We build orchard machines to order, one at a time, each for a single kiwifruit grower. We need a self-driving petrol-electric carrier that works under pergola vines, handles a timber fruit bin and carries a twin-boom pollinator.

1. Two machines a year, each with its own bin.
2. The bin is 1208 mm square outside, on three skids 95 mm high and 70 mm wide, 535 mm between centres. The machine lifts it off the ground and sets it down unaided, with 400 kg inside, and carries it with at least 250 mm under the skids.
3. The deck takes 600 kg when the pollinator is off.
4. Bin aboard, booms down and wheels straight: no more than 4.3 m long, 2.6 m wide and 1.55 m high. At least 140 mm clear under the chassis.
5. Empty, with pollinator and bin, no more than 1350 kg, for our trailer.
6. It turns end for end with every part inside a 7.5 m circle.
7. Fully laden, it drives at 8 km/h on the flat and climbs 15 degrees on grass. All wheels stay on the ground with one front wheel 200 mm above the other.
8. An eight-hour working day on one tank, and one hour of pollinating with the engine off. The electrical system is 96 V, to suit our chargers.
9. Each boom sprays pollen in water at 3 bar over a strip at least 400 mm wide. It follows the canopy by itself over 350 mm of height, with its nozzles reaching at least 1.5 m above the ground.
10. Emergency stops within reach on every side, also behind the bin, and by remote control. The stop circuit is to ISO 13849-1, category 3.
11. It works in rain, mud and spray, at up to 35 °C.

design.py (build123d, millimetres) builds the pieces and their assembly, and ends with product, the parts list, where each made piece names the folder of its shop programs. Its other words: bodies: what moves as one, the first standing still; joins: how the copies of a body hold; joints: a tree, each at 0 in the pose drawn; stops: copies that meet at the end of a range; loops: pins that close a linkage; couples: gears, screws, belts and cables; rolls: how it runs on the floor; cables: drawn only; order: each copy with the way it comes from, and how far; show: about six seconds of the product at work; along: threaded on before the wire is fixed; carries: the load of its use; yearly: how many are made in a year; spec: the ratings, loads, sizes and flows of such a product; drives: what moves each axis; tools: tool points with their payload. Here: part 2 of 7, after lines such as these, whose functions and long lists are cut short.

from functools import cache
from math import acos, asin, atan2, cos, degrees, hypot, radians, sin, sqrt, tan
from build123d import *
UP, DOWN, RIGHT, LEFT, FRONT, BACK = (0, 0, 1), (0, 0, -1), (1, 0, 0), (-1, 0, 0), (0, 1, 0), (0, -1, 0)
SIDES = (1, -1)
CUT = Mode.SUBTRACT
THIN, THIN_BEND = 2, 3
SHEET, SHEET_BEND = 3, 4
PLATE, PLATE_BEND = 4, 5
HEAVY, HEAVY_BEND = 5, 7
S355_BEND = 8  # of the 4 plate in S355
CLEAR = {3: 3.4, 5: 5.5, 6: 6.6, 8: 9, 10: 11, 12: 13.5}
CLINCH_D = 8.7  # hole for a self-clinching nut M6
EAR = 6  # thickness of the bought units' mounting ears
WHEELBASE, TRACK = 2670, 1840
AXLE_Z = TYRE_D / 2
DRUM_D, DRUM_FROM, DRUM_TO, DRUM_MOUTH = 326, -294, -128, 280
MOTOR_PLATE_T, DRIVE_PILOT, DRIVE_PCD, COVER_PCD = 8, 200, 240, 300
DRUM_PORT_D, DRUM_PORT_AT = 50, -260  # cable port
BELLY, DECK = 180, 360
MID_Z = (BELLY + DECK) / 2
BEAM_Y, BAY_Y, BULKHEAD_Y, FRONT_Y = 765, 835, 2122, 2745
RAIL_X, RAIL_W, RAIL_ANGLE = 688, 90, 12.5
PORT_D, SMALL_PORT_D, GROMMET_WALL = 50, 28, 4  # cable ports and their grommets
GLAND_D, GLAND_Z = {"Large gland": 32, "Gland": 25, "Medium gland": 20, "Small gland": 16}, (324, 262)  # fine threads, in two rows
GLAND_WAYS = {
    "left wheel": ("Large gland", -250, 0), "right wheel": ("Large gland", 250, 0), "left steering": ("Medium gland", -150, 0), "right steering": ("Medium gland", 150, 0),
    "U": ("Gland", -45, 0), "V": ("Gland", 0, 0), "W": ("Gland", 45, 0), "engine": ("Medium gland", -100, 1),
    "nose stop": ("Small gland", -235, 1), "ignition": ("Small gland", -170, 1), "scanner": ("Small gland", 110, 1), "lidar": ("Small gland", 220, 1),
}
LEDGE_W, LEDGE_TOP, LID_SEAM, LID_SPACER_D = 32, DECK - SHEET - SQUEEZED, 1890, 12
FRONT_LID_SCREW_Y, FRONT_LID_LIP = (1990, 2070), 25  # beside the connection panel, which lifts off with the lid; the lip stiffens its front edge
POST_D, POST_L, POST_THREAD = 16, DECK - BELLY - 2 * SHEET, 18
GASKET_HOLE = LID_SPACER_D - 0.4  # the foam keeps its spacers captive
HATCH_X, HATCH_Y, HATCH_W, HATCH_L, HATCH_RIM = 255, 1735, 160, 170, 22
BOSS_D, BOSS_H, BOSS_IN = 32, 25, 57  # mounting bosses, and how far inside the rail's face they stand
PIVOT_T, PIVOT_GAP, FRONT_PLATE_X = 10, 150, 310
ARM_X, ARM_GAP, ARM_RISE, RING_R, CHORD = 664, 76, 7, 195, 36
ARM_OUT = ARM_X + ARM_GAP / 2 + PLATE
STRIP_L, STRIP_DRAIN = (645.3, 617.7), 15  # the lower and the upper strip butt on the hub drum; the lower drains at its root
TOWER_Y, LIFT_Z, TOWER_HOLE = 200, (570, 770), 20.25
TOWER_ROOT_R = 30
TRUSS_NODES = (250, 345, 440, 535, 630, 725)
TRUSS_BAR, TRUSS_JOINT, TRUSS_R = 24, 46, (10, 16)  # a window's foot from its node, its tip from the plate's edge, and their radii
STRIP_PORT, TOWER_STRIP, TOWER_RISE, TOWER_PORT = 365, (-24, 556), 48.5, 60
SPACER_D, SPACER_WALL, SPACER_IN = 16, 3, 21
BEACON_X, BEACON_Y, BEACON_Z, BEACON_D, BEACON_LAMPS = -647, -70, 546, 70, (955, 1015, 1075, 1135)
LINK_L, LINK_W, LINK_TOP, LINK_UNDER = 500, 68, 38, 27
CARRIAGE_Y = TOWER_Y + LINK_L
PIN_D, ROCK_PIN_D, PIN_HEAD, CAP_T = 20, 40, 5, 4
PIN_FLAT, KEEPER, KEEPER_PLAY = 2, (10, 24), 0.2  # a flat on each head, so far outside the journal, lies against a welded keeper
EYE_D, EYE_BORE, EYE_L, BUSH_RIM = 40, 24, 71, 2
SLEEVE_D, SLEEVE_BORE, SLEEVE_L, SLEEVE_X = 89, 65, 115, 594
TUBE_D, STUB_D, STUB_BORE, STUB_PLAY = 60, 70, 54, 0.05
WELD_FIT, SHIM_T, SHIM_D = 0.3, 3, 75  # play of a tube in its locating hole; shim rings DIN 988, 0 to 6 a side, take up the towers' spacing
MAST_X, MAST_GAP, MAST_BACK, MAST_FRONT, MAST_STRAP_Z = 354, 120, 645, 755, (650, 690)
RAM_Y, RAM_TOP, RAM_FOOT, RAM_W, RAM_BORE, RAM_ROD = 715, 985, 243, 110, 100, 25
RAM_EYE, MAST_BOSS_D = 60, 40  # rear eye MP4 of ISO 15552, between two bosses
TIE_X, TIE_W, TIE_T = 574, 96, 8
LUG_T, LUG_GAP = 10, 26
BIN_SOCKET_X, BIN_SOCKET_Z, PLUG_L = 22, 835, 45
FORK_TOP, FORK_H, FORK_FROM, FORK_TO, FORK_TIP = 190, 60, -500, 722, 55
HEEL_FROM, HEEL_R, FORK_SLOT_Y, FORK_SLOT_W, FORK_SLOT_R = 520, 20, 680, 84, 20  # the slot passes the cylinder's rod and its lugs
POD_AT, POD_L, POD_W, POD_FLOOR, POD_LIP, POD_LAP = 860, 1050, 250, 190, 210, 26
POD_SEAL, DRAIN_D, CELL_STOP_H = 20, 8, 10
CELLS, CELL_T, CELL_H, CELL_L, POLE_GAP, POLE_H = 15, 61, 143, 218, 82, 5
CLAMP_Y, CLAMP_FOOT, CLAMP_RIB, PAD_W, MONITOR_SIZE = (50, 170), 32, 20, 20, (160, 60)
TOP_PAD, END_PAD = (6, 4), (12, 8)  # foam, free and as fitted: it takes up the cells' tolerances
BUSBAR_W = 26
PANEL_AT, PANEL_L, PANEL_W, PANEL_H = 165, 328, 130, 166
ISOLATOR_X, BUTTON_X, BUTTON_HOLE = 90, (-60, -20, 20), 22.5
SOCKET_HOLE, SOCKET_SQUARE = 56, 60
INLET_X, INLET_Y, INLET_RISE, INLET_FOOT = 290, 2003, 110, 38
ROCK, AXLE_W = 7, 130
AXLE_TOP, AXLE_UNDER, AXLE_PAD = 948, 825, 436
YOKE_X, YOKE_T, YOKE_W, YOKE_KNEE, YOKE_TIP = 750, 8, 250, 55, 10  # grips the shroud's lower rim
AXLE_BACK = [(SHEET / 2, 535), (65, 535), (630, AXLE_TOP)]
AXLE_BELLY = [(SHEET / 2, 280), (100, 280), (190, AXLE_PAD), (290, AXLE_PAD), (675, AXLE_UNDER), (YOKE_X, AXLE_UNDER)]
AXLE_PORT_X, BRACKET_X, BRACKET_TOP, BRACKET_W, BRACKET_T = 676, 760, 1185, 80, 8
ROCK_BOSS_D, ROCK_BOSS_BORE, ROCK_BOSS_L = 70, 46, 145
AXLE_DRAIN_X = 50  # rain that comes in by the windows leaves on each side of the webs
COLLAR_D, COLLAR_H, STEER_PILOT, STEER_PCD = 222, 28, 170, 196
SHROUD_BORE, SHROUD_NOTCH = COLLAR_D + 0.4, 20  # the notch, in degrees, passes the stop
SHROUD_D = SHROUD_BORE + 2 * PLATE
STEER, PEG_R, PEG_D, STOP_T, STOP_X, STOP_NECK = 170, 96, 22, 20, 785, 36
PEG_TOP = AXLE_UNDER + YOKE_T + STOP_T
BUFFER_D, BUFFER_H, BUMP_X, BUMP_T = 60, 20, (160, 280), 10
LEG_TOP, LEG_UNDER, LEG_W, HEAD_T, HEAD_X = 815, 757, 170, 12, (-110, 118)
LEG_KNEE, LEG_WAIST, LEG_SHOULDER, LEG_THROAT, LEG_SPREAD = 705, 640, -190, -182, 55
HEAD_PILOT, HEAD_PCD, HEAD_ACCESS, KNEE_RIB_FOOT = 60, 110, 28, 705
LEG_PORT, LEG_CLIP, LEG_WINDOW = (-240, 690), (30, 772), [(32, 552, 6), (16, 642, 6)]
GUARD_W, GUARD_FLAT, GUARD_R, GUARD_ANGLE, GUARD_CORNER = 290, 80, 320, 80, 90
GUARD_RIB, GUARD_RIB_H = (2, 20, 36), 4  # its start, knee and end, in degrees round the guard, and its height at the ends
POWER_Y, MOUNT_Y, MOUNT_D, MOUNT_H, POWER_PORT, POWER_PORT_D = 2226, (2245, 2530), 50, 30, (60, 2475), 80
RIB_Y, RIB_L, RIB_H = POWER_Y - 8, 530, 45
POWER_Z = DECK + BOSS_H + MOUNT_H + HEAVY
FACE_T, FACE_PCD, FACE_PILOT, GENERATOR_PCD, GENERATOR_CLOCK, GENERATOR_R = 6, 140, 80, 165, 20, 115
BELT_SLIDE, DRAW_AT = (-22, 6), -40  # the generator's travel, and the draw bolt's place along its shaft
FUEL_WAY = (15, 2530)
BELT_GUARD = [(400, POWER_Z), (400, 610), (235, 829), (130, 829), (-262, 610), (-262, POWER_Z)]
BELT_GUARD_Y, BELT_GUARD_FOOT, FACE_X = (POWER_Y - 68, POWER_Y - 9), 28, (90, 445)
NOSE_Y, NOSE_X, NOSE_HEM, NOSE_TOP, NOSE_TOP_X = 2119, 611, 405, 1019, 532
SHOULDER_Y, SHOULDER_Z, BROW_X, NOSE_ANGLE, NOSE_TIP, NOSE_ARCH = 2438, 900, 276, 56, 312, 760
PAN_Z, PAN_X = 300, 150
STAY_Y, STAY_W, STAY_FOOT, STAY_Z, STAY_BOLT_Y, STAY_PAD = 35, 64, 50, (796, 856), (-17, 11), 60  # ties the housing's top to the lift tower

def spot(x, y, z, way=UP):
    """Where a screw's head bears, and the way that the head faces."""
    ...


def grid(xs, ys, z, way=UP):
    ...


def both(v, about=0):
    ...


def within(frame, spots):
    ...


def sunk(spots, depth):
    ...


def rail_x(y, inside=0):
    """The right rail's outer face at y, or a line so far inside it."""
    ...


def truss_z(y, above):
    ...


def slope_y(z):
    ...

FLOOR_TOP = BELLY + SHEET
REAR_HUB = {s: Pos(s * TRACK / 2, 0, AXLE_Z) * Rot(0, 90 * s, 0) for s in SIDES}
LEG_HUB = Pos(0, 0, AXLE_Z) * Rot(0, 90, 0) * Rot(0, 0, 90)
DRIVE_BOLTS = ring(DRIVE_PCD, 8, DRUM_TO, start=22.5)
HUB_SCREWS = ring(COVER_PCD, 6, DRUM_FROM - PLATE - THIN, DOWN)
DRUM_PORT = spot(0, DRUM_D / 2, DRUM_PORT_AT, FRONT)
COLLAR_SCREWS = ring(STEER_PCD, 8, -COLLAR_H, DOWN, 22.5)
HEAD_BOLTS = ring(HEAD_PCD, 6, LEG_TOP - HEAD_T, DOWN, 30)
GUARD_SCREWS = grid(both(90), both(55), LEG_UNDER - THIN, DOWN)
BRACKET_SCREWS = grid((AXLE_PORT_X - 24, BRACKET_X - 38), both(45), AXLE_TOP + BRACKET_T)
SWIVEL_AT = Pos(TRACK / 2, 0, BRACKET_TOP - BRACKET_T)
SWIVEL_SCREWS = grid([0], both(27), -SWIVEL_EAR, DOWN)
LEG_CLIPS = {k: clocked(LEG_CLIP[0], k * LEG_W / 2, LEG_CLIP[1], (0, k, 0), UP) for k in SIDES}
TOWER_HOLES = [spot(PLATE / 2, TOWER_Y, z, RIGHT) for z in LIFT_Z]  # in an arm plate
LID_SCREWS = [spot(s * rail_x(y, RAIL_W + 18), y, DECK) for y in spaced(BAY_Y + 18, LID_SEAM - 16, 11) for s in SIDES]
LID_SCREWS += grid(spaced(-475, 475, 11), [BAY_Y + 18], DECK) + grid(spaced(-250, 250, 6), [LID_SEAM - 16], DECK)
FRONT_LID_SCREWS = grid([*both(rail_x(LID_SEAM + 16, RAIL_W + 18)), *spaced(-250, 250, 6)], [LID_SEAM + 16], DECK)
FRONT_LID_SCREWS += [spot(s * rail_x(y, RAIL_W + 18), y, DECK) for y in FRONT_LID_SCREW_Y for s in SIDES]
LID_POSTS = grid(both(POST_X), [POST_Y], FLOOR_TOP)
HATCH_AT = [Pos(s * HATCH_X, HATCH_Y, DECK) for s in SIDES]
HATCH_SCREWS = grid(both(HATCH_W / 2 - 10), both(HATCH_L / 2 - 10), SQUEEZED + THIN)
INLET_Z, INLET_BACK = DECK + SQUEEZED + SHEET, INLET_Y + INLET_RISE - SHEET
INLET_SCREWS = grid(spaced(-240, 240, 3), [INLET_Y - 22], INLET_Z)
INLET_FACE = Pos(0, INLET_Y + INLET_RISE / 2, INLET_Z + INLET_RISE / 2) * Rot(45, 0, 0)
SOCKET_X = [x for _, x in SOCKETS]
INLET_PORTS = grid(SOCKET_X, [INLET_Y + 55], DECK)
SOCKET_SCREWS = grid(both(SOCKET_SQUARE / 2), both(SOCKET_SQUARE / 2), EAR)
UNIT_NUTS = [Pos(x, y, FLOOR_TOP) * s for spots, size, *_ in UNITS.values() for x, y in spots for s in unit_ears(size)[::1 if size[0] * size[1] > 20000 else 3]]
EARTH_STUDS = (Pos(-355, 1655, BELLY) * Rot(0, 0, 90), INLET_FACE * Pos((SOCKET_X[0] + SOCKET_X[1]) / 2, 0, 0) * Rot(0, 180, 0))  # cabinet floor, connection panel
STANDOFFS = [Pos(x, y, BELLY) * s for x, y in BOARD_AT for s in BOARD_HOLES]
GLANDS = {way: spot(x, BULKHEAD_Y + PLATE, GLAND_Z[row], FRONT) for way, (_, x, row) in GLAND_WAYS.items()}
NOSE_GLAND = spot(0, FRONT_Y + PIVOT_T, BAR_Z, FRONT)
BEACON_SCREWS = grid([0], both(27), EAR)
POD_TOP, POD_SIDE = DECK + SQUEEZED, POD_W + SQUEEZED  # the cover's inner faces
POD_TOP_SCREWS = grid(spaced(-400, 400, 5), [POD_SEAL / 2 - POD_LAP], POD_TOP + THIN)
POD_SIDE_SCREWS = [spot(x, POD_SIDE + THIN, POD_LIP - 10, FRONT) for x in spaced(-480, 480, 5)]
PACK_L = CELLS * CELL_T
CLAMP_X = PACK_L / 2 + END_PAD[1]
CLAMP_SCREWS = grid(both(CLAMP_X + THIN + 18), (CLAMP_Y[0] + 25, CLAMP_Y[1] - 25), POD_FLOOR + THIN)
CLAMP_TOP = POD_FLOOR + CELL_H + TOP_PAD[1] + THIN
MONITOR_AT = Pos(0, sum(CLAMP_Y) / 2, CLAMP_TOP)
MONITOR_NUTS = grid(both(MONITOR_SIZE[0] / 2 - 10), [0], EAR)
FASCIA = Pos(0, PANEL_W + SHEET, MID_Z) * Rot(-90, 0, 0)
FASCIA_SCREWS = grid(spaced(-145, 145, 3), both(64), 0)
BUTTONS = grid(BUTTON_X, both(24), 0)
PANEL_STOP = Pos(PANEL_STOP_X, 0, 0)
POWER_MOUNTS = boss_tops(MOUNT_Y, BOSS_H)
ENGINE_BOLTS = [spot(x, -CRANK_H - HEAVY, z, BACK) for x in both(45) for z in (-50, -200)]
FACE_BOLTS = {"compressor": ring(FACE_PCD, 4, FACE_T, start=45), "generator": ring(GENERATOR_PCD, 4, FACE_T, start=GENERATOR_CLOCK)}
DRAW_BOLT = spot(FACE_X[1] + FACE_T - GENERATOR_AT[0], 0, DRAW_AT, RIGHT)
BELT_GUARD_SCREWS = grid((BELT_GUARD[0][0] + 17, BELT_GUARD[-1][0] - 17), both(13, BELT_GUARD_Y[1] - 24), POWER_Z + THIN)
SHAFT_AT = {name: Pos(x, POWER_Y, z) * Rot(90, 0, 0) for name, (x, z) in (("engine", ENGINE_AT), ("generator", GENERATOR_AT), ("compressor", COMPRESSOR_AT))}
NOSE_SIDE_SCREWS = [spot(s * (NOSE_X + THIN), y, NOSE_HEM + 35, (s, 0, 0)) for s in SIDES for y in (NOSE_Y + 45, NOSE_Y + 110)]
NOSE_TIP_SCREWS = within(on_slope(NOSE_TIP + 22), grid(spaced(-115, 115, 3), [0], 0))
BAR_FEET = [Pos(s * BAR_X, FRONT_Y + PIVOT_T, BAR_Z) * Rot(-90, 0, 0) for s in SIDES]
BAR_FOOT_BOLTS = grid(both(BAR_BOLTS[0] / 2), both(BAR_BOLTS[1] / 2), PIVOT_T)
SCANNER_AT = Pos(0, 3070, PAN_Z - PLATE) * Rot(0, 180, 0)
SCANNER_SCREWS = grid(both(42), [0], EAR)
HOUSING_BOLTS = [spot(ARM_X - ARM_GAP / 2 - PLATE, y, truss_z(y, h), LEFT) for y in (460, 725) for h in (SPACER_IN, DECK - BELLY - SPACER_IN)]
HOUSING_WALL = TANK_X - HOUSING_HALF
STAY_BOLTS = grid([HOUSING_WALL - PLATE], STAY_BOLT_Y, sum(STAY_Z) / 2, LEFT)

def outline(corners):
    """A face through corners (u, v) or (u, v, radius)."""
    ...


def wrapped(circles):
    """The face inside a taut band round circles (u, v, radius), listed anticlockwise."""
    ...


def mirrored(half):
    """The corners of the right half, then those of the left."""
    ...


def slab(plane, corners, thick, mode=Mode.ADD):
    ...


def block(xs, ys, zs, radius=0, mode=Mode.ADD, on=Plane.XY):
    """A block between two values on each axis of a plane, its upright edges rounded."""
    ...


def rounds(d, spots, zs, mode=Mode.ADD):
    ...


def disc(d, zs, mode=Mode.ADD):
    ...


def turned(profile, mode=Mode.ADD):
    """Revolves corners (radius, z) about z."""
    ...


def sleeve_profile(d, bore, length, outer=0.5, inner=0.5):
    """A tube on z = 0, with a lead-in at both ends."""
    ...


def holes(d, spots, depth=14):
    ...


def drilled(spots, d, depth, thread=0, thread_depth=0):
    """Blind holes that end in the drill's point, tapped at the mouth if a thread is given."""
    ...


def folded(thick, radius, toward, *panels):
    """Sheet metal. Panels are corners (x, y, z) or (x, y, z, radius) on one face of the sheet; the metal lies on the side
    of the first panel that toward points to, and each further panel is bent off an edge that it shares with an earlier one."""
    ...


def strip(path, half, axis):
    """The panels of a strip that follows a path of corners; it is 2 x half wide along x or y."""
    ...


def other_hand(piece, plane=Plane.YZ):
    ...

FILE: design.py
def bay(first, last, inside=0, radius=0):
    """The plan of the cabinet between two stations."""
    return mirrored([(rail_x(y, RAIL_W + inside), y, radius) for y in (first, last)])


def make_cabinet_floor():
    with BuildPart() as part:
        slab(Plane.XY.offset(BELLY), bay(BAY_Y, BULKHEAD_Y), SHEET)
        holes(6, [*UNIT_NUTS, *LID_POSTS, EARTH_STUDS[0]])  # for clinch studs M6
        holes(4.2, STANDOFFS)  # for clinch standoffs M3
    return part.part


def make_bulkhead():
    y, low, side, top = BULKHEAD_Y + PLATE, DECK + 20, NOSE_X - PLATE, NOSE_HEM + 65
    x = rail_x(y, RAIL_W)
    wall = mirrored([(x, y, BELLY), (x, y, low), (side, y, low), (side, y, top)])
    ears = [[(s * side, y, low), (s * side, y + 125, low + 28, 8), (s * side, y + 125, top, 8), (s * side, y, top)] for s in SIDES]
    with BuildPart() as part:
        folded(PLATE, PLATE_BEND, BACK, wall, *ears)
        for way, (gland, *_) in GLAND_WAYS.items():
            holes(GLAND_D[gland], [GLANDS[way]])
        with BuildSketch(Plane.XZ.offset(-y)):  # lightening windows behind the nose cover
            with Locations((0, top - 42)):
                with GridLocations(225, 0, 5, 1):
                    SlotOverall(200, 46)
        extrude(amount=PLATE, mode=CUT)
        holes(CLINCH_D, NOSE_SIDE_SCREWS)
    return part.part


def deck_frame():
    with BuildSketch() as sketch:
        add(outline(bay(BAY_Y, BULKHEAD_Y)))
        add(outline(bay(BAY_Y + LEDGE_W, LID_SEAM - LEDGE_W, LEDGE_W, 10)), mode=CUT)
        add(outline(bay(LID_SEAM + LEDGE_W, BULKHEAD_Y - LEDGE_W, LEDGE_W, 10)), mode=CUT)
    return sketch.sketch


def make_deck_ledge():
    with BuildPart() as part:
        extrude(deck_frame(), amount=SHEET)
        holes(CLINCH_D, sunk(LID_SCREWS + FRONT_LID_SCREWS, DECK))
    return part.part


def make_deck_gasket():
    with BuildPart() as part:
        extrude(deck_frame(), amount=SHEET)
        holes(GASKET_HOLE, sunk(LID_SCREWS + FRONT_LID_SCREWS, DECK))
    return part.part


def make_deck_lid():
    with BuildPart() as part:
        slab(Plane.XY.offset(DECK), bay(BAY_Y + 1, LID_SEAM - 1, 1, 3), -SHEET)
        holes(CLEAR[6], LID_SCREWS + sunk(LID_POSTS, FLOOR_TOP - DECK))
        for hatch in HATCH_AT:
            block(both(HATCH_W / 2 - HATCH_RIM), both(HATCH_L / 2 - HATCH_RIM), (-SHEET, 0), 8, CUT, Plane(hatch))
            holes(CLINCH_D, within(hatch, HATCH_SCREWS))
    return part.part


POST_ENDS = [spot(0, 0, 0, DOWN), spot(0, 0, POST_L)]


def make_lid_post():
    with BuildPart() as part:
        disc(POST_D, (0, POST_L))
        drilled(POST_ENDS, 5, POST_THREAD + 3, 6, POST_THREAD)
    return part.part


def make_front_lid():
    y = BULKHEAD_Y - 1 - SHEET
    x = rail_x(y, RAIL_W + 1)
    with BuildPart() as part:
        folded(SHEET, SHEET_BEND, DOWN, mirrored([(rail_x(LID_SEAM + 1, RAIL_W + 1), LID_SEAM + 1, DECK, 3), (x, y, DECK)]), mirrored([(x - 4, y, DECK), (x - 4, y, DECK + FRONT_LID_LIP, 5)]))
        holes(PORT_D, INLET_PORTS)  # ways for the sockets' leads
        holes(CLEAR[6], FRONT_LID_SCREWS)
        holes(CLINCH_D, INLET_SCREWS)
    return part.part


def make_hatch_gasket():
    with BuildPart() as part:
        block(both(HATCH_W / 2), both(HATCH_L / 2), (0, SHEET), 6)
        block(both(HATCH_W / 2 - HATCH_RIM), both(HATCH_L / 2 - HATCH_RIM), (0, SHEET), 8, CUT)
        holes(GASKET_HOLE, HATCH_SCREWS)
    return part.part


def make_corner_gusset():
    corners = [(ARM_OUT - 4, BEAM_Y + 10), (ARM_OUT - 4, BAY_Y - 6), (rail_x(BAY_Y + 20, 10), BAY_Y + 20), (rail_x(960, 10), 960, 25),
               (rail_x(945, RAIL_W - 8), 945, 25), (rail_x(BAY_Y, RAIL_W - 8), BAY_Y - 6), (550, BAY_Y - 6, 12), (550, BEAM_Y + 10, 12)]
    with BuildPart() as part:
        slab(Plane.XY.offset(-SHEET / 2), corners, SHEET)
    return part.part


def make_mount_boss():
    with BuildPart() as part:
        turned(sleeve_profile(BOSS_D, 10, BOSS_H))
    return part.part


def make_buffer_seat():
    """Spans the rail, so that both its webs take the axle's knock."""
    with BuildPart() as part:
        block((BOSS_IN - RAIL_W, BOSS_IN - 2), both(BUFFER_D / 2), (0, BOSS_H), 6)
        Hole(5)
    return part.part


def pivot_plate(half, low):
    with BuildSketch(Plane.XZ) as sketch:
        add(outline(mirrored([(half, low), (half, DECK), (95, DECK, 20), (35, AXLE_Z + 44, 30)])))
        with Locations((0, AXLE_Z)):
            Circle(ROCK_PIN_D / 2 + 0.15, mode=CUT)
    return sketch.sketch


def make_rear_pivot_plate():
    with BuildPart() as part:
        extrude(pivot_plate(rail_x(FRONT_Y - PIVOT_GAP, RAIL_W), BELLY), amount=PIVOT_T)
        holes(110, [spot(x, 0, MID_Z - 8, BACK) for x in both(110)])  # cable ways
    return part.part


def make_front_plate():
    with BuildPart() as part:
        extrude(pivot_plate(FRONT_PLATE_X, BELLY - 5), amount=-PIVOT_T)
        holes(10, [Pos(0, -FRONT_Y, 0) * f * b for f in BAR_FEET for b in BAR_FOOT_BOLTS], 20)
        for x in both(95):  # air ways to the engine
            block(both(55, x), (BELLY + 15, PAN_Z - 20), (-PIVOT_T, 0), 15, CUT, Plane.XZ)
        holes(GLAND_D["Small gland"], [Pos(0, -FRONT_Y, 0) * NOSE_GLAND])  # for the scanner's lead
    return part.part


def make_nose_pan():
    start, tip, lip = FRONT_Y + PIVOT_T, slope_y(PAN_Z) - PLATE / sin(radians(NOSE_ANGLE)), 52
    floor, front = strip([(start, PAN_Z), (tip, PAN_Z), (tip - lip / tan(radians(NOSE_ANGLE)), PAN_Z + lip)], PAN_X, "x")
    sides = [[(x, start, PAN_Z), (x, tip - 70, PAN_Z), (x, tip - 70, PAN_Z + 28, 6), (x, start, PAN_Z + 45)] for x in both(PAN_X)]
    with BuildPart() as part:
        folded(PLATE, PLATE_BEND, DOWN, floor, front, *sides)
        block(both(PAN_X - 35), (start + 35, SCANNER_AT.position.Y - 70), (PAN_Z - PLATE, PAN_Z), 25, CUT)  # lets leaves fall through
        holes(CLINCH_D, NOSE_TIP_SCREWS + within(SCANNER_AT, SCANNER_SCREWS), 12)
    return part.part


def arm_plate():
    """Hub ring, lift tower and truss, in one plate."""
    depth = DECK - BELLY
    with BuildSketch(Plane.YZ) as sketch:
        add(outline([(0, truss_z(0, 0)), (BEAM_Y, BELLY), (BEAM_Y, DECK), (0, truss_z(0, depth))]))
        add(wrapped([(0, AXLE_Z, RING_R), (TOWER_Y, LIFT_Z[0], 36)]))
        add(wrapped([(40, 500, 95), (TOWER_Y, LIFT_Z[1], 36)]))
        fillet(sketch.vertices().sort_by_distance((TOWER_Y, truss_z(TOWER_Y, depth)))[0], TOWER_ROOT_R)
        add(wrapped([(112, 630, 18), (158, 705, 11)]), mode=CUT)
        for k, y in enumerate(TRUSS_NODES[1:-1], 1):
            base, tip = (CHORD, depth - TRUSS_JOINT) if k % 2 else (depth - CHORD, TRUSS_JOINT)
            corners = [(TRUSS_NODES[k - 1] + TRUSS_BAR, base, TRUSS_R[0]), (TRUSS_NODES[k + 1] - TRUSS_BAR, base, TRUSS_R[0]), (y, tip, TRUSS_R[1])]
            add(outline([(u, truss_z(u, h), r) for u, h, r in corners]), mode=CUT)
        with Locations([(at.position.Y, at.position.Z) for at in TOWER_HOLES]):  # drilled in line through the welded chassis
            Circle(TOWER_HOLE / 2, mode=CUT)
        with Locations([(at.position.Y, at.position.Z) for at in HOUSING_BOLTS]):
            Circle(CLEAR[8] / 2, mode=CUT)
    return sketch.sketch


def make_inner_arm_plate():
    with BuildPart() as part:
        extrude(arm_plate(), amount=PLATE / 2, both=True)
        holes(DRUM_MOUTH, [spot(0, 0, AXLE_Z, RIGHT)])
        holes(CLINCH_D, within(Pos(-ARM_X + ARM_GAP / 2, 0, 0) * REAR_HUB[1], HUB_SCREWS))
    return part.part


def make_outer_arm_plate():
    with BuildPart() as part:
        extrude(arm_plate(), amount=PLATE / 2, both=True)
        holes(DRUM_D + 0.3, [spot(0, 0, AXLE_Z, RIGHT)])
    return part.part


def make_arm_strip():
    with BuildPart() as part:
        block(both(ARM_GAP / 2), (-STRIP_L[1], 0), (0, SHEET))
        holes(PORT_D, [Pos(0, -STRIP_PORT, 0)])
    return part.part


def make_lower_arm_strip():
    with BuildPart() as part:
        block(both(ARM_GAP / 2), (-STRIP_L[0], 0), (-SHEET, 0))
        holes(DRAIN_D, [Pos(0, -STRIP_DRAIN, 0)])
    return part.part


def make_arm_spacer():
    with BuildPart() as part:
        disc(SPACER_D, (0, ARM_GAP))
        Hole(SPACER_D / 2 - SPACER_WALL)
    return part.part


def make_tower_strip():
    with BuildPart() as part:
        block(both(ARM_GAP / 2), (0, 250), (0, SHEET))
        holes(SMALL_PORT_D, [Pos(0, TOWER_PORT, 0)])
    return part.part


def make_housing_stay():
    """Its foot lies on the right tower's strip, and its flange takes the housing's two upper bolts."""
    rise, (low, high), (inner, outer) = radians(TOWER_RISE), STAY_Z, both(STAY_W / 2, ARM_X)
    knee = TOWER_STRIP[1] + (STAY_Y - TOWER_STRIP[0]) * tan(rise) + SHEET / cos(rise)
    toe, tip = (STAY_Y - STAY_FOOT * cos(rise), knee - STAY_FOOT * sin(rise)), STAY_BOLT_Y[0] - 16
    web = [(x, STAY_Y, *c) for x, *c in ((inner, knee), (outer, knee), (outer, knee + 20), (HOUSING_WALL, low), (HOUSING_WALL, high), (outer, high, 10), (inner, knee + 20))]
    sole = [(inner, STAY_Y, knee), (outer, STAY_Y, knee), (outer, *toe, 6), (inner, *toe, 6)]
    flange = [(HOUSING_WALL, *c) for c in ((STAY_Y, low), (STAY_Y, high), (tip, high, 8), (tip, low, 8))]
    with BuildPart() as part:
        folded(PLATE, PLATE_BEND, BACK, web, sole, flange)
        holes(CLEAR[8], STAY_BOLTS, 6)
    return part.part


def make_beacon_plate():
    x = BEACON_X + ARM_X
    with BuildPart() as part:
        block(both(ARM_GAP / 2), both(38), (-EAR, 0))
        holes(6, within(Pos(x, 0, 0), BEACON_SCREWS))
    return part.part


def make_ram_lug():
    with BuildPart() as part:
        with BuildSketch(Plane.YZ):
            add(wrapped([(0, 0, 24), *((BEAM_Y - RAM_Y + 2, z - RAM_FOOT, 2) for z in (BELLY + 7, DECK - 7))]))  # its root reaches both flanges of the beam
            split(bisect_by=Plane.YZ.offset(BEAM_Y - RAM_Y), keep=Keep.BOTTOM)
            Circle(PIN_D / 2 + 0.15, mode=CUT)
        extrude(amount=LUG_T / 2, both=True)
    return part.part


def make_pin_keeper():
    with BuildPart() as part:
        block((0, KEEPER[0]), both(KEEPER[1] / 2), (-PIN_HEAD, 0), 1)
    return part.part


# ---------------------------------------------------------------- hubs

def make_hub_drum():
    with BuildPart() as part:
        disc(DRUM_D, (DRUM_FROM, DRUM_TO))
        Hole(DRUM_D / 2 - SHEET)
        holes(DRUM_PORT_D, [DRUM_PORT])
    return part.part


def make_motor_plate():
    with BuildPart() as part:
        turned([(DRIVE_PILOT / 2 + 1, DRUM_TO - MOTOR_PLATE_T), (DRUM_D / 2 - SHEET - 0.15, DRUM_TO - MOTOR_PLATE_T), (DRUM_D / 2 - SHEET - 0.15, DRUM_TO),
                (DRIVE_PILOT / 2, DRUM_TO), (DRIVE_PILOT / 2, DRUM_TO - MOTOR_PLATE_T + 1)])
        holes(CLEAR[10], DRIVE_BOLTS)
    return part.part


def make_hub_cover():
    with BuildPart() as part:
        disc(DRUM_D, (DRUM_FROM - PLATE - THIN, DRUM_FROM - PLATE))
        holes(CLEAR[6], HUB_SCREWS)
    return part.part


# ---------------------------------------------------------------- front axle and legs

SHROUD_MEETS = TRACK / 2 - sqrt((SHROUD_D / 2) ** 2 - (AXLE_W / 2 - PLATE) ** 2)


def make_axle_face():
    half = [*AXLE_BELLY[1:], (YOKE_X, AXLE_UNDER + YOKE_T), (SHROUD_MEETS, AXLE_UNDER + YOKE_T), (SHROUD_MEETS, AXLE_TOP), *AXLE_BACK[:0:-1]]
    windows = [[(470, 790), (615, 900), (605, 800)], [(440, 770), (570, 765), (420, 620)], [(235, 620), (405, 745), (385, 610)], [(150, 550), (345, 570), (290, 505), (205, 505)]]
    with BuildPart() as part:
        with BuildSketch(Plane.XZ):
            add(outline(mirrored(half)))
            add([outline([(s * x, z, 12) for x, z in w]) for w in windows for s in SIDES], mode=CUT)
            with Locations((0, AXLE_Z)):
                Circle(ROCK_BOSS_D / 2 + 0.15, mode=CUT)
        extrude(amount=PLATE / 2, both=True)
    return part.part


def make_axle_top():
    with BuildPart() as part:
        folded(SHEET, SHEET_BEND, DOWN, *strip([*AXLE_BACK, (SHROUD_MEETS - 2, AXLE_TOP)], AXLE_W / 2 - PLATE, "y"))
        holes(SHROUD_D, [Pos(TRACK / 2, 0, AXLE_TOP)])
        holes(PORT_D, [Pos(AXLE_PORT_X, 0, AXLE_TOP)])
        holes(CLINCH_D, BRACKET_SCREWS)
    return part.part


def make_axle_bottom():
    with BuildPart() as part:
        folded(SHEET, SHEET_BEND, UP, *strip(AXLE_BELLY, AXLE_W / 2 - PLATE, "y"))
        holes(DRAIN_D, [Pos(AXLE_DRAIN_X, 0, AXLE_BELLY[0][1])])
    return part.part


def make_axle_web(zs):
    """Stands on the rock boss and between the halves of a skin; it keeps the box square under the wheels' pull"""
    with BuildPart() as part:
        block(both(AXLE_W / 2 - PLATE), zs, both(SHEET / 2), on=Plane.YZ)
    return part.part


def make_upper_axle_web():
    return make_axle_web((AXLE_Z + ROCK_BOSS_D / 2, AXLE_BACK[0][1]))


def make_lower_axle_web():
    return make_axle_web((AXLE_BELLY[0][1], AXLE_Z - ROCK_BOSS_D / 2))


def make_bump_plate():
    with BuildPart() as part:
        block(BUMP_X, both(AXLE_W / 2 - PLATE), (AXLE_PAD + SHEET, AXLE_PAD + SHEET + BUMP_T))  # backs the skin at the buffer and across its inner bend
    return part.part


def make_rock_boss():
    with BuildPart() as part:
        turned(sleeve_profile(ROCK_BOSS_D, ROCK_BOSS_BORE, ROCK_BOSS_L, 1, 1))
    return part.part


def make_steering_collar():
    with BuildPart() as part:
        turned([(r, z - COLLAR_H) for r, z in sleeve_profile(COLLAR_D, STEER_PILOT, COLLAR_H, 0.5, 1)])
        holes(CLEAR[8], COLLAR_SCREWS, COLLAR_H)
    return part.part


def make_collar_shroud():
    """Carries the collar over the axle's whole depth."""
    with BuildPart() as part:
        disc(SHROUD_D, (AXLE_UNDER, AXLE_TOP))
        disc(SHROUD_BORE, (AXLE_UNDER, AXLE_TOP), CUT)
        slab(Plane.XY.offset(AXLE_UNDER), [(0, 0), *((-SHROUD_D, s * SHROUD_D * tan(radians(SHROUD_NOTCH / 2))) for s in SIDES)], PEG_TOP - AXLE_UNDER, CUT)
    return part.part


def make_collar_yoke():
    """Keeps the shroud's lower rim round, and leads its pull into the axle's bottom skin."""
    half = [(YOKE_X - TRACK / 2, AXLE_W / 2, 0), (-YOKE_KNEE, YOKE_W / 2, 60), (YOKE_TIP, YOKE_W / 2, 5)]
    with BuildPart() as part:
        slab(Plane.XY.offset(AXLE_UNDER), [*((u, -v, r) for u, v, r in half), *reversed(half)], YOKE_T)
        disc(SHROUD_D, (AXLE_UNDER, AXLE_UNDER + YOKE_T), CUT)
    return part.part


def make_steering_stop():
    """Lies on the yoke; its tongue reaches through the shroud into the peg's path."""
    back, root, shoulder, w = STOP_X - TRACK / 2, -SHROUD_D / 2 - 0.5, -PEG_R - PEG_D / 2 - 1, AXLE_W / 2 - PLATE
    nose = round(PEG_R * sin(radians(STEER)) - PEG_D / 2, 1)
    half = [(back, w, 0), (root, w, 0), (root, STOP_NECK / 2, 0), (shoulder, STOP_NECK / 2, 0), (shoulder, nose, 10), (9 - PEG_R, nose, 3)]
    with BuildPart() as part:
        slab(Plane.XY.offset(PEG_TOP - STOP_T), [*((u, -v, r) for u, v, r in half), *reversed(half)], STOP_T)
    return part.part


def make_lidar_bracket():
    path = [(AXLE_PORT_X - 40, AXLE_TOP), (BRACKET_X, AXLE_TOP), (BRACKET_X, BRACKET_TOP - BRACKET_T), (TRACK / 2 + 45, BRACKET_TOP - BRACKET_T)]
    with BuildPart() as part:
        folded(BRACKET_T, 12, UP, *strip(path[:2], AXLE_W / 2 - 7, "y"), *strip(path[1:], BRACKET_W / 2, "y"))
        holes(PORT_D + 8, [Pos(AXLE_PORT_X, 0, AXLE_TOP)])
        holes(CLEAR[6], BRACKET_SCREWS + [Pos(TRACK / 2, 0, BRACKET_TOP)])
        holes(6, within(SWIVEL_AT, SWIVEL_SCREWS))
    return part.part


LEG_IN = LEG_W / 2 - PLATE
LEG_FOOT = (DRUM_D / 2 * sin(radians(LEG_SPREAD)), AXLE_Z + DRUM_D / 2 * cos(radians(LEG_SPREAD)))  # where a cheek meets the drum


def make_leg_back():
    x, top, w = DRUM_FROM, LEG_TOP - PLATE, LEG_W / 2
    neck = [(x, y, z) for y, z in mirrored([(LEG_FOOT[0] + PLATE, LEG_FOOT[1]), (w, LEG_WAIST), (w, LEG_KNEE)])]
    with BuildPart() as part:
        folded(PLATE, PLATE_BEND, LEFT, neck, *strip([(x, LEG_KNEE), (LEG_SHOULDER, top), (HEAD_X[0], top)], w, "y"))
        rounds(DRUM_D + 2 * PLATE, [LEG_HUB], (x - PLATE, x))
        rounds(DRUM_MOUTH, [LEG_HUB], (x - PLATE, x), CUT)
        slab(Plane.YZ.offset(x), mirrored(LEG_WINDOW), -PLATE, CUT)
        holes(CLINCH_D, within(LEG_HUB, HUB_SCREWS))
    return part.part


def make_front_leg_cheek():
    top, under, y = LEG_TOP - PLATE, LEG_TOP - HEAD_T, LEG_IN
    upper = [(DRUM_FROM, y, LEG_WAIST), (DRUM_FROM, y, LEG_KNEE, 6), (LEG_SHOULDER, y, top, 6), (HEAD_X[0], y, top), (HEAD_X[0], y, under), (HEAD_X[1], y, under),
             (HEAD_X[1], y, LEG_UNDER), (LEG_THROAT + 32, y, LEG_UNDER), (LEG_THROAT, y, LEG_UNDER - 32), (LEG_THROAT, y, LEG_WAIST)]
    skirt = [(DRUM_FROM, y, LEG_WAIST), (LEG_THROAT, y, LEG_WAIST), (LEG_THROAT, *LEG_FOOT), (DRUM_FROM, *LEG_FOOT)]
    with BuildPart() as part:
        folded(PLATE, S355_BEND, FRONT, upper, skirt)
        holes(PORT_D, [spot(LEG_PORT[0], y, LEG_PORT[1], FRONT)])
        holes(CLINCH_D, [LEG_CLIPS[1]])
    return part.part


def make_rear_leg_cheek():
    return other_hand(make_front_leg_cheek(), Plane.XZ)


def make_leg_throat():
    x, w = LEG_THROAT, LEG_IN
    path = [(x, LEG_UNDER - 32), (x + 32, LEG_UNDER), (HEAD_X[1], LEG_UNDER), (HEAD_X[1], LEG_TOP - HEAD_T)]
    apron = [(x, y, z) for y, z in mirrored([(LEG_FOOT[0] - 2, LEG_FOOT[1] + 5), (w, LEG_WAIST - 1), (w, LEG_UNDER - 32)])]
    with BuildPart() as part:
        folded(PLATE, S355_BEND, LEFT, apron, *strip(path, w, "y"))
        rounds(DRUM_D, [LEG_HUB], (x - PLATE, x), CUT)
        holes(HEAD_ACCESS, HEAD_BOLTS, LEG_TOP - LEG_UNDER)  # a socket reaches each of the head's bolts
        holes(CLINCH_D, GUARD_SCREWS)
    return part.part


def make_knee_rib():
    """Laps the throat's upright inside the leg, and carries it on to the shoulder"""
    with BuildPart() as part:
        block(both(LEG_IN), (KNEE_RIB_FOOT, LEG_TOP - PLATE - WELD_FIT), (-SHEET, 0), on=Plane.YZ.offset(LEG_THROAT - PLATE))
    return part.part


def make_leg_head():
    with BuildPart() as part:
        block(HEAD_X, both(LEG_W / 2), (LEG_TOP - HEAD_T, LEG_TOP))
        turned([(0, LEG_TOP - HEAD_T), (HEAD_PILOT / 2, LEG_TOP - HEAD_T), (HEAD_PILOT / 2, LEG_TOP - 1), (HEAD_PILOT / 2 + 1, LEG_TOP), (0, LEG_TOP)], CUT)
        holes(CLEAR[10], HEAD_BOLTS)
        holes(PEG_D + 0.2, [Pos(PEG_R, 0, LEG_TOP)])
    return part.part


PEG_L = PEG_TOP - LEG_TOP + HEAD_T


def make_steering_peg():
    with BuildPart() as part:
        disc(PEG_D, (0, PEG_L))
        chamfer(part.edges().filter_by(GeomType.CIRCLE), 1)
    return part.part


def make_mudguard():
    centre = (-GUARD_FLAT, LEG_UNDER - GUARD_R)
    corner = degrees(GUARD_CORNER / GUARD_R)
    with BuildPart() as part:
        block(both(GUARD_W / 2), (-GUARD_FLAT, GUARD_FLAT + 40), (LEG_UNDER - THIN, LEG_UNDER))
        fillet(part.edges().filter_by(Axis.Z).group_by(Axis.Y)[-1], 30)
        revolve(part.faces().sort_by(Axis.Y)[0], Axis((0, *centre), RIGHT), GUARD_ANGLE)
        tail = Plane(Pos(0, *centre) * Rot(GUARD_ANGLE - corner / 2, 0, 0) * Pos(0, 0, GUARD_R - 20))
        with BuildSketch(tail):
            with Locations((0, -GUARD_CORNER / 2 - 20)):
                Rectangle(GUARD_W + 20, GUARD_CORNER + 20, align=(Align.CENTER, Align.MIN))
            with Locations((0, 1.5 - GUARD_CORNER / 2)):
                RectangleRounded(GUARD_W + 2, 3 * GUARD_CORNER, GUARD_CORNER, align=(Align.CENTER, Align.MIN), mode=CUT)
        extrude(amount=30, mode=CUT)
        holes(CLEAR[6], GUARD_SCREWS)
    return part.part


def make_mudguard_rib():
    at = lambda angle, above=0: ((GUARD_R + above) * -sin(radians(angle)) - GUARD_FLAT, (GUARD_R + above) * cos(radians(angle)) + LEG_UNDER - GUARD_R)
    start, knee, end = GUARD_RIB
    with BuildPart() as part:
        with BuildSketch(Plane.YZ):
            with BuildLine():
                ThreePointArc(at(start), at(knee), at(end))
                Polyline(at(end), at(end, GUARD_RIB_H), (at(knee)[0], at(start, GUARD_RIB_H)[1]), at(start, GUARD_RIB_H), at(start))
            make_face()
        extrude(amount=THIN / 2, both=True)
    return part.part


# ---------------------------------------------------------------- bin lift

def make_lift_arm():
    w, top, end = LINK_W / 2 - SHEET, LINK_TOP - SHEET, LINK_L - 33
    web = strip([(12, top), (end, top)], w, "x")[0]
    cheeks = [[(x, -8, top), (x, end + 10, top), (x, LINK_L - 12, -LINK_UNDER), (x, -30, -LINK_UNDER, 24), (x, -30, top - 22, 16)] for x in both(w)]
    with BuildPart() as part:
        folded(SHEET, SHEET_BEND, UP, web, *cheeks)
        holes(EYE_D + 0.3, [spot(0, 0, 0, RIGHT)], LINK_W)
        holes(SLEEVE_D + 0.3, [spot(0, LINK_L, 0, RIGHT)], LINK_W)
    return part.part


def make_arm_eye():
    with BuildPart() as part:
        turned(sleeve_profile(EYE_D, EYE_BORE, EYE_L))
    return part.part


def make_arm_sleeve():
    with BuildPart() as part:
        turned(sleeve_profile(SLEEVE_D, SLEEVE_BORE, SLEEVE_L, 1, 1))
    return part.part


def make_mast_cheek():
    """Keeps its whole depth down to the heel, where it laps the fork."""
    low, high, top = FORK_TOP - FORK_H + HEAVY, FORK_TOP - HEAVY, LIFT_Z[1] + TUBE_D / 2
    with BuildPart() as part:
        with BuildSketch(Plane.YZ):
            add(outline([(HEEL_FROM, low, 10), (MAST_FRONT, low, 5), (MAST_FRONT, top), (MAST_BACK, top), (MAST_BACK, high, HEEL_R), (HEEL_FROM, high, 10)]))
            add(wrapped([(CARRIAGE_Y, LIFT_Z[1], CARRIAGE_Y - MAST_BACK - 1), (RAM_Y, RAM_TOP, 28)]))
            with Locations((RAM_Y, RAM_TOP)):
                Circle(PIN_D / 2 + 0.15, mode=CUT)
            with Locations([(CARRIAGE_Y, z) for z in LIFT_Z]):  # locates a cross tube or a stub's spigot
                Circle((TUBE_D + WELD_FIT) / 2, mode=CUT)
        extrude(amount=HEAVY / 2, both=True)
    return part.part

MAST_BOSS_L = (MAST_GAP - RAM_EYE) / 2 - 0.5


def make_mast_boss():
    with BuildPart() as part:
        turned(sleeve_profile(MAST_BOSS_D, PIN_D, MAST_BOSS_L))
    return part.part


def make_socket_tab():
    with BuildPart() as part:
        slab(Plane.XZ.offset(-SHEET / 2), mirrored([(BIN_SOCKET_X + 30, LIFT_Z[1] + TUBE_D / 2 - BIN_SOCKET_Z), (BIN_SOCKET_X + 22, 22, 12)]), SHEET)
        holes(BUTTON_HOLE, grid(both(BIN_SOCKET_X), [0], 0, BACK))
    return part.part


def make_mast_back():
    with BuildPart() as part:
        block(both(MAST_GAP / 2), (FORK_TOP, LIFT_Z[1] - 20), (-SHEET, 0), on=Plane.XZ)
    return part.part


def make_heel_plate():
    """Stands inside the fork under the mast's back, and leads its pull into the fork's walls"""
    with BuildPart() as part:
        with BuildSketch(Plane.XZ):
            RectangleRounded(MAST_GAP - 2 * SHEET - WELD_FIT, FORK_H - 2 * SHEET - WELD_FIT, SHEET + 1)
            Circle(5, mode=CUT)  # lets water out
        extrude(amount=-SHEET)
    return part.part


def make_mast_strap():
    x, back, front = MAST_GAP / 2 + HEAVY, 725, 805
    path = [(-x, back), (-x, front), (x, front), (x, back)]
    with BuildPart() as part:
        folded(PLATE, PLATE_BEND, LEFT, *([(*a, MAST_STRAP_Z[0]), (*b, MAST_STRAP_Z[0]), (*b, MAST_STRAP_Z[1]), (*a, MAST_STRAP_Z[1])] for a, b in zip(path, path[1:])))
    return part.part


# Tubes and stubs have one bore, and are welded on a bar that runs through all three; the journals are finished after welding
CROSS_TUBE_L = 2 * (MAST_X - MAST_GAP / 2)
STUB_X = MAST_X + MAST_GAP / 2 + HEAVY
STUB_SHOULDER, STUB_L = SLEEVE_X - BUSH_RIM - 0.5 - SHIM_T - STUB_X, SLEEVE_X + SLEEVE_L + 4 - STUB_X


def make_cross_tube():
    with BuildPart() as part:
        disc(TUBE_D, both(CROSS_TUBE_L / 2))
        Hole(TUBE_D / 2 - SHEET)
    return part.part


def make_lift_stub():
    r, journal = STUB_D / 2, TUBE_D / 2 - STUB_PLAY
    with BuildPart() as part:
        spigot = [(STUB_BORE / 2, -HEAVY), (TUBE_D / 2 - 0.5, -HEAVY), (TUBE_D / 2, 0.5 - HEAVY), (TUBE_D / 2, 0)]
        turned([*spigot, (r, 0), (r, STUB_SHOULDER), (journal, STUB_SHOULDER), (journal, STUB_L - 1), (journal - 1, STUB_L), (STUB_BORE / 2, STUB_L)])
    return part.part


def make_sleeve_shim():
    with BuildPart() as part:
        disc(SHIM_D, (0, SHIM_T))
        Hole(TUBE_D / 2 + 0.1)
    return part.part


def make_stub_tie():
    """Joins the two stubs of one side close to the arms, whose pull and push cancel in it."""
    with BuildPart() as part:
        with BuildSketch(Plane.YZ):
            with Locations((CARRIAGE_Y, sum(LIFT_Z) / 2)):
                SlotCenterToCenter(LIFT_Z[1] - LIFT_Z[0], TIE_W, rotation=90)
            with Locations([(CARRIAGE_Y, z) for z in LIFT_Z]):
                Circle(STUB_D / 2 + 0.15, mode=CUT)
        extrude(amount=TIE_T / 2, both=True)
    return part.part


def make_fork():
    with BuildPart() as part:
        with BuildSketch(Plane.XZ.offset(-FORK_TO)):
            RectangleRounded(MAST_GAP, FORK_H, 2 * SHEET)
            RectangleRounded(MAST_GAP - 2 * SHEET, FORK_H - 2 * SHEET, SHEET, mode=CUT)
        extrude(amount=FORK_TO - FORK_FROM + FORK_H)
        split(bisect_by=Plane((0, FORK_FROM, 0), z_dir=(0, cos(radians(FORK_TIP)), -sin(radians(FORK_TIP)))))
        block(both(FORK_SLOT_W / 2), (FORK_SLOT_Y, FORK_TO + 2 * FORK_SLOT_R), both(FORK_H), FORK_SLOT_R, CUT)
    return part.part


# Pins: diameter, and length under the head
PINS = {"Tower pin": (PIN_D, ARM_GAP + 2 * PLATE + 1), "Mast pin": (PIN_D, MAST_GAP + 2 * HEAVY + 1),
        "Rod pin": (PIN_D, LUG_GAP + 2 * LUG_T + 1), "Rock pin": (ROCK_PIN_D, PIVOT_GAP + 2 * PIVOT_T + 0.5)}
PIN_PLAY, PIN_COLLAR, PIN_DRILL, PIN_THREAD = 0.06, 10, 22, 17


def make_pin(name):
    d, length = PINS[name]
    r, head = (d - PIN_PLAY) / 2, (d + PIN_COLLAR) / 2
    with BuildPart() as part:
        turned([(0, -PIN_HEAD), (head - 1, -PIN_HEAD), (head, 1 - PIN_HEAD), (head, 0), (r, 0), (r, length - 1), (r - 1, length), (0, length)])
        block((d / 2 + PIN_FLAT, head), both(head), (-PIN_HEAD, 0), mode=CUT)
        drilled([Pos(0, 0, length)], 6.8, PIN_DRILL, 8, PIN_THREAD)
    return part.part


def make_tower_pin():
    return make_pin("Tower pin")


def make_mast_pin():
    return make_pin("Mast pin")


def make_rod_pin():
    return make_pin("Rod pin")


def make_rock_pin():
    return make_pin("Rock pin")


def make_pin_cap(d=PIN_D):
    with BuildPart() as part:
        disc(d + 12, (0, CAP_T))
        Hole(CLEAR[8] / 2)
    return part.part


def make_rock_pin_cap():
    return make_pin_cap(ROCK_PIN_D)


# ---------------------------------------------------------------- pods and panels

def make_pod_tray():
    x, y, z = POD_L / 2 - SHEET, POD_W - SHEET, POD_FLOOR
    ends = [[(u, 0, z), (u, POD_W, z), (u, POD_W, DECK, 2), (u, 0, DECK)] for u in both(x)]
    lip = [(1 - x, y, z), (x - 1, y, z), (x - 1, y, POD_LIP), (1 - x, y, POD_LIP)]
    with BuildPart() as part:
        folded(SHEET, SHEET_BEND, DOWN, [(-x, 0, z), (x, 0, z), (x, y, z), (-x, y, z)], lip, *ends)
        holes(CLINCH_D, POD_SIDE_SCREWS + CLAMP_SCREWS, 8)
        holes(DRAIN_D, grid(both(x - 22), (20, y - 22), z))
    return part.part


def make_pod_cover():
    with BuildPart() as part:
        folded(THIN, THIN_BEND, UP, *strip([(-POD_LAP, POD_TOP), (POD_SIDE, POD_TOP), (POD_SIDE, POD_FLOOR - SHEET)], POD_L / 2, "x"))
        holes(CLEAR[6], POD_TOP_SCREWS + POD_SIDE_SCREWS, 4)
    return part.part


def make_pod_liner():
    """Insulates the cover, so that a dent cannot short the poles."""
    with BuildPart() as part:
        block(both(POD_L / 2 - POD_SEAL / 2 - 2), (POD_LIP + 1, DECK - 2), (-POD_SIDE, SHEET - POD_SIDE), 4, on=Plane.XZ)
    return part.part


def make_pod_top_gasket():
    with BuildPart() as part:
        block(both(POD_L / 2), (-POD_LAP, POD_W - 2), (DECK, DECK + SHEET))
        block(both(POD_L / 2 - POD_SEAL / 2), (POD_SEAL - POD_LAP, POD_W + 10), (DECK, DECK + SHEET), 5, CUT)
        holes(GASKET_HOLE, POD_TOP_SCREWS)
    return part.part


def make_pod_side_gasket():
    with BuildPart() as part:
        block(both(POD_L / 2), (POD_LIP - POD_SEAL, DECK - 2), (-POD_W - SHEET, -POD_W), on=Plane.XZ)
        block(both(POD_L / 2 - POD_SEAL / 2), (POD_LIP, DECK + 10), (-POD_W - SHEET, -POD_W), 5, CUT, Plane.XZ)
        holes(GASKET_HOLE, POD_SIDE_SCREWS)
    return part.part


def make_cell_clamp():
    x, top = CLAMP_X, CLAMP_TOP - THIN
    ribs = [[(12 - x, y, top), (x - 12, y, top), (x - 12, y, top + CLAMP_RIB, 4), (12 - x, y, top + CLAMP_RIB, 4)] for y in CLAMP_Y]
    path = [(-x - CLAMP_FOOT, POD_FLOOR), (-x, POD_FLOOR), (-x, top), (x, top), (x, POD_FLOOR), (x + CLAMP_FOOT, POD_FLOOR)]
    with BuildPart() as part:
        folded(THIN, THIN_BEND, UP, *([(u, v + sum(CLAMP_Y) / 2, w) for u, v, w in p] for p in strip(path, (CLAMP_Y[1] - CLAMP_Y[0]) / 2, "y")), *ribs)
        holes(CLEAR[6], CLAMP_SCREWS, 4)
        holes(6, within(MONITOR_AT, MONITOR_NUTS))
    return part.part


def make_cell_stop():
    with BuildPart() as part:
        block(both(PACK_L / 2), (CELL_L + 1, CELL_L + 1 + PLATE), (POD_FLOOR, POD_FLOOR + CELL_STOP_H))
    return part.part


def make_cell_pad():
    with BuildPart() as part:
        block(both(PACK_L / 2 - 5), both(PAD_W / 2, sum(CLAMP_Y) / 2), (0, TOP_PAD[0]), 5)
    return part.part


def make_cell_end_pad():
    with BuildPart() as part:
        block((CLAMP_Y[0] + 10, CLAMP_Y[1] - 10), both(CELL_H / 2 - 15, POD_FLOOR + CELL_H / 2), both(END_PAD[0] / 2), 5, on=Plane.YZ)
    return part.part


def make_busbar():
    with BuildPart() as part:
        with BuildSketch():
            SlotCenterToCenter(CELL_T, BUSBAR_W)
            with GridLocations(CELL_T, 0, 2, 1):
                Circle(CLEAR[8] / 2, mode=CUT)
        extrude(amount=SHEET)
    return part.part


def make_panel_box():
    x, y, (low, high) = PANEL_L / 2 - SHEET, PANEL_W - SHEET, both(PANEL_H / 2 - SHEET, MID_Z)
    face = [(-x, y, low), (x, y, low), (x, y, high), (-x, y, high)]
    ends = [[(u, y, low + 0.5), (u, y, high - 0.5), (u, 0, high - 0.5), (u, 0, low + 0.5)] for u in both(x)]
    with BuildPart() as part:
        folded(SHEET, SHEET_BEND, FRONT, face, *ends)
        block(both(134), both(52), both(10), 8, CUT, Plane(FASCIA))
        holes(CLINCH_D, within(FASCIA, FASCIA_SCREWS), 7)
    return part.part


def make_panel_plate():
    with BuildPart() as part:
        block(both(PANEL_L / 2 - SHEET), (0, PANEL_W - SHEET), both(SHEET / 2))
    return part.part


def make_fascia():
    with BuildPart() as part:
        block(both(155), both(74), (-SHEET, 0), 6)
        holes(CLEAR[6], FASCIA_SCREWS)
        holes(BUTTON_HOLE, [*BUTTONS, PANEL_STOP])
        holes(SOCKET_HOLE, [Pos(ISOLATOR_X, 0, 0)])
        holes(CLINCH_D, within(Pos(ISOLATOR_X, 0, 0), SOCKET_SCREWS))
    return part.part


def make_connection_panel():
    z, x = INLET_Z, INLET_X
    foot_panel, slope = strip([(INLET_Y - INLET_FOOT, z), (INLET_Y, z), (INLET_Y + INLET_RISE, z + INLET_RISE)], x, "x")
    ends = [[(u, INLET_Y + 6, z + 6), (u, INLET_BACK, z + INLET_BACK - INLET_Y), (u, INLET_BACK, z - SHEET), (u, INLET_Y + 15, z - SHEET)] for u in both(x)]
    with BuildPart() as part:
        folded(SHEET, SHEET_BEND, DOWN, slope, foot_panel, *ends)
        holes(CLEAR[6], INLET_SCREWS, 4)
        holes(6, EARTH_STUDS[1:], 4)
        for u in SOCKET_X:
            holes(SOCKET_HOLE, [INLET_FACE * Pos(u, 0, 0)], 4)
            holes(CLINCH_D, within(INLET_FACE * Pos(u, 0, 0), SOCKET_SCREWS), 10)
    return part.part


def make_panel_back():
    """Closes the connection panel; its corners are seam welded."""
    with BuildPart() as part:
        block(both(INLET_X), (INLET_Z - SHEET, INLET_Z + INLET_BACK - INLET_Y - SHEET * sqrt(2)), (-INLET_BACK - SHEET, -INLET_BACK), on=Plane.XZ)
    return part.part


def make_panel_gasket():
    with BuildPart() as part:
        block(both(INLET_X + 4), (INLET_Y - INLET_FOOT, INLET_BACK + 4), (DECK, DECK + SHEET), 4)
        block(both(INLET_X - 8), (INLET_Y - 8, INLET_BACK - 6), (DECK, DECK + SHEET), 4, CUT)
        holes(GASKET_HOLE, INLET_SCREWS)
    return part.part


# ---------------------------------------------------------------- power unit and nose

def make_power_plate():
    with BuildPart() as part:
        slab(Plane.XY.offset(POWER_Z), mirrored([(432, BELT_GUARD_Y[0] - 5, 15), (440, POWER_Y - 30), (462, POWER_Y - 15, 15), (462, 2415, 15), (290, 2565, 15)]), -HEAVY)
        holes(CLEAR[10], sunk(POWER_MOUNTS, -MOUNT_H) + within(SHAFT_AT["engine"], ENGINE_BOLTS))
        holes(POWER_PORT_D, [Pos(*POWER_PORT, POWER_Z)])  # cable way
        holes(CLINCH_D, BELT_GUARD_SCREWS)
        holes(SMALL_PORT_D, [Pos(*FUEL_WAY, POWER_Z)])
        for xs, ys in (((130, 390), (2275, 2415)), ((-400, -290), (2285, 2415)), ((-220, -60), (2465, 2535))):  # cooling air for generator and engine
            block(xs, ys, (POWER_Z - HEAVY, POWER_Z), 20, CUT)
    return part.part


def make_power_rib():
    """Keeps the belt's pull from bending the plate."""
    top = POWER_Z - HEAVY
    with BuildPart() as part:
        slab(Plane.XZ.offset(-RIB_Y), mirrored([(RIB_L / 2 - 70, top - RIB_H, 20), (RIB_L / 2, top - 15), (RIB_L / 2, top)]), HEAVY)
    return part.part


def make_face_plate():
    y, (inner, side) = POWER_Y, FACE_X
    face = [(side, y, POWER_Z), (side, y, 640), (260, y, 840, 20), (inner, y, 840, 20), (inner, y, POWER_Z)]
    wing = [(side, y, POWER_Z), (side, y + 170, POWER_Z), (side, y + 170, POWER_Z + 25), (side, y + 50, 640), (side, y, 640)]
    with BuildPart() as part:
        folded(FACE_T, 8, BACK, face, wing)
        holes(FACE_PILOT + 0.4, [SHAFT_AT["compressor"]])
        holes(CLEAR[8], [*within(SHAFT_AT["compressor"], FACE_BOLTS["compressor"]), SHAFT_AT["generator"] * DRAW_BOLT])
        with BuildSketch(Plane(SHAFT_AT["generator"])):  # the generator slides in to take the belt, and the draw bolt tensions it
            with Locations((sum(BELT_SLIDE) / 2, 0)):
                SlotCenterToCenter(BELT_SLIDE[1] - BELT_SLIDE[0], FACE_PILOT + 0.4)
                with PolarLocations(GENERATOR_PCD / 2, 4, GENERATOR_CLOCK, rotate=False):
                    SlotCenterToCenter(BELT_SLIDE[1] - BELT_SLIDE[0], CLEAR[8])
        extrude(amount=FACE_T, mode=CUT)
    return part.part


def make_belt_guard():
    rear, front = BELT_GUARD_Y
    back, flanges = [Vector(x, rear, z) for x, z in BELT_GUARD], []
    for a, b in zip(back, back[1:]):
        relief, depth = (b - a).normalized() * 2.5, Vector(0, front - rear, 0)
        a, b = a + relief * (a.Z > POWER_Z), b - relief * (b.Z > POWER_Z)
        flanges.append([tuple(c) for c in (a, b, b + depth, a + depth)])
    feet = [[(x, rear + 11, z), (x, front, z), (x + s * BELT_GUARD_FOOT, front, z, 4), (x + s * BELT_GUARD_FOOT, rear + 11, z, 4)] for s, (x, z) in zip(SIDES, (BELT_GUARD[0], BELT_GUARD[-1]))]
    with BuildPart() as part:
        folded(THIN, THIN_BEND, BACK, [tuple(c) for c in back], *flanges, *feet)
        holes(CLEAR[6], BELT_GUARD_SCREWS, 4)
    return part.part
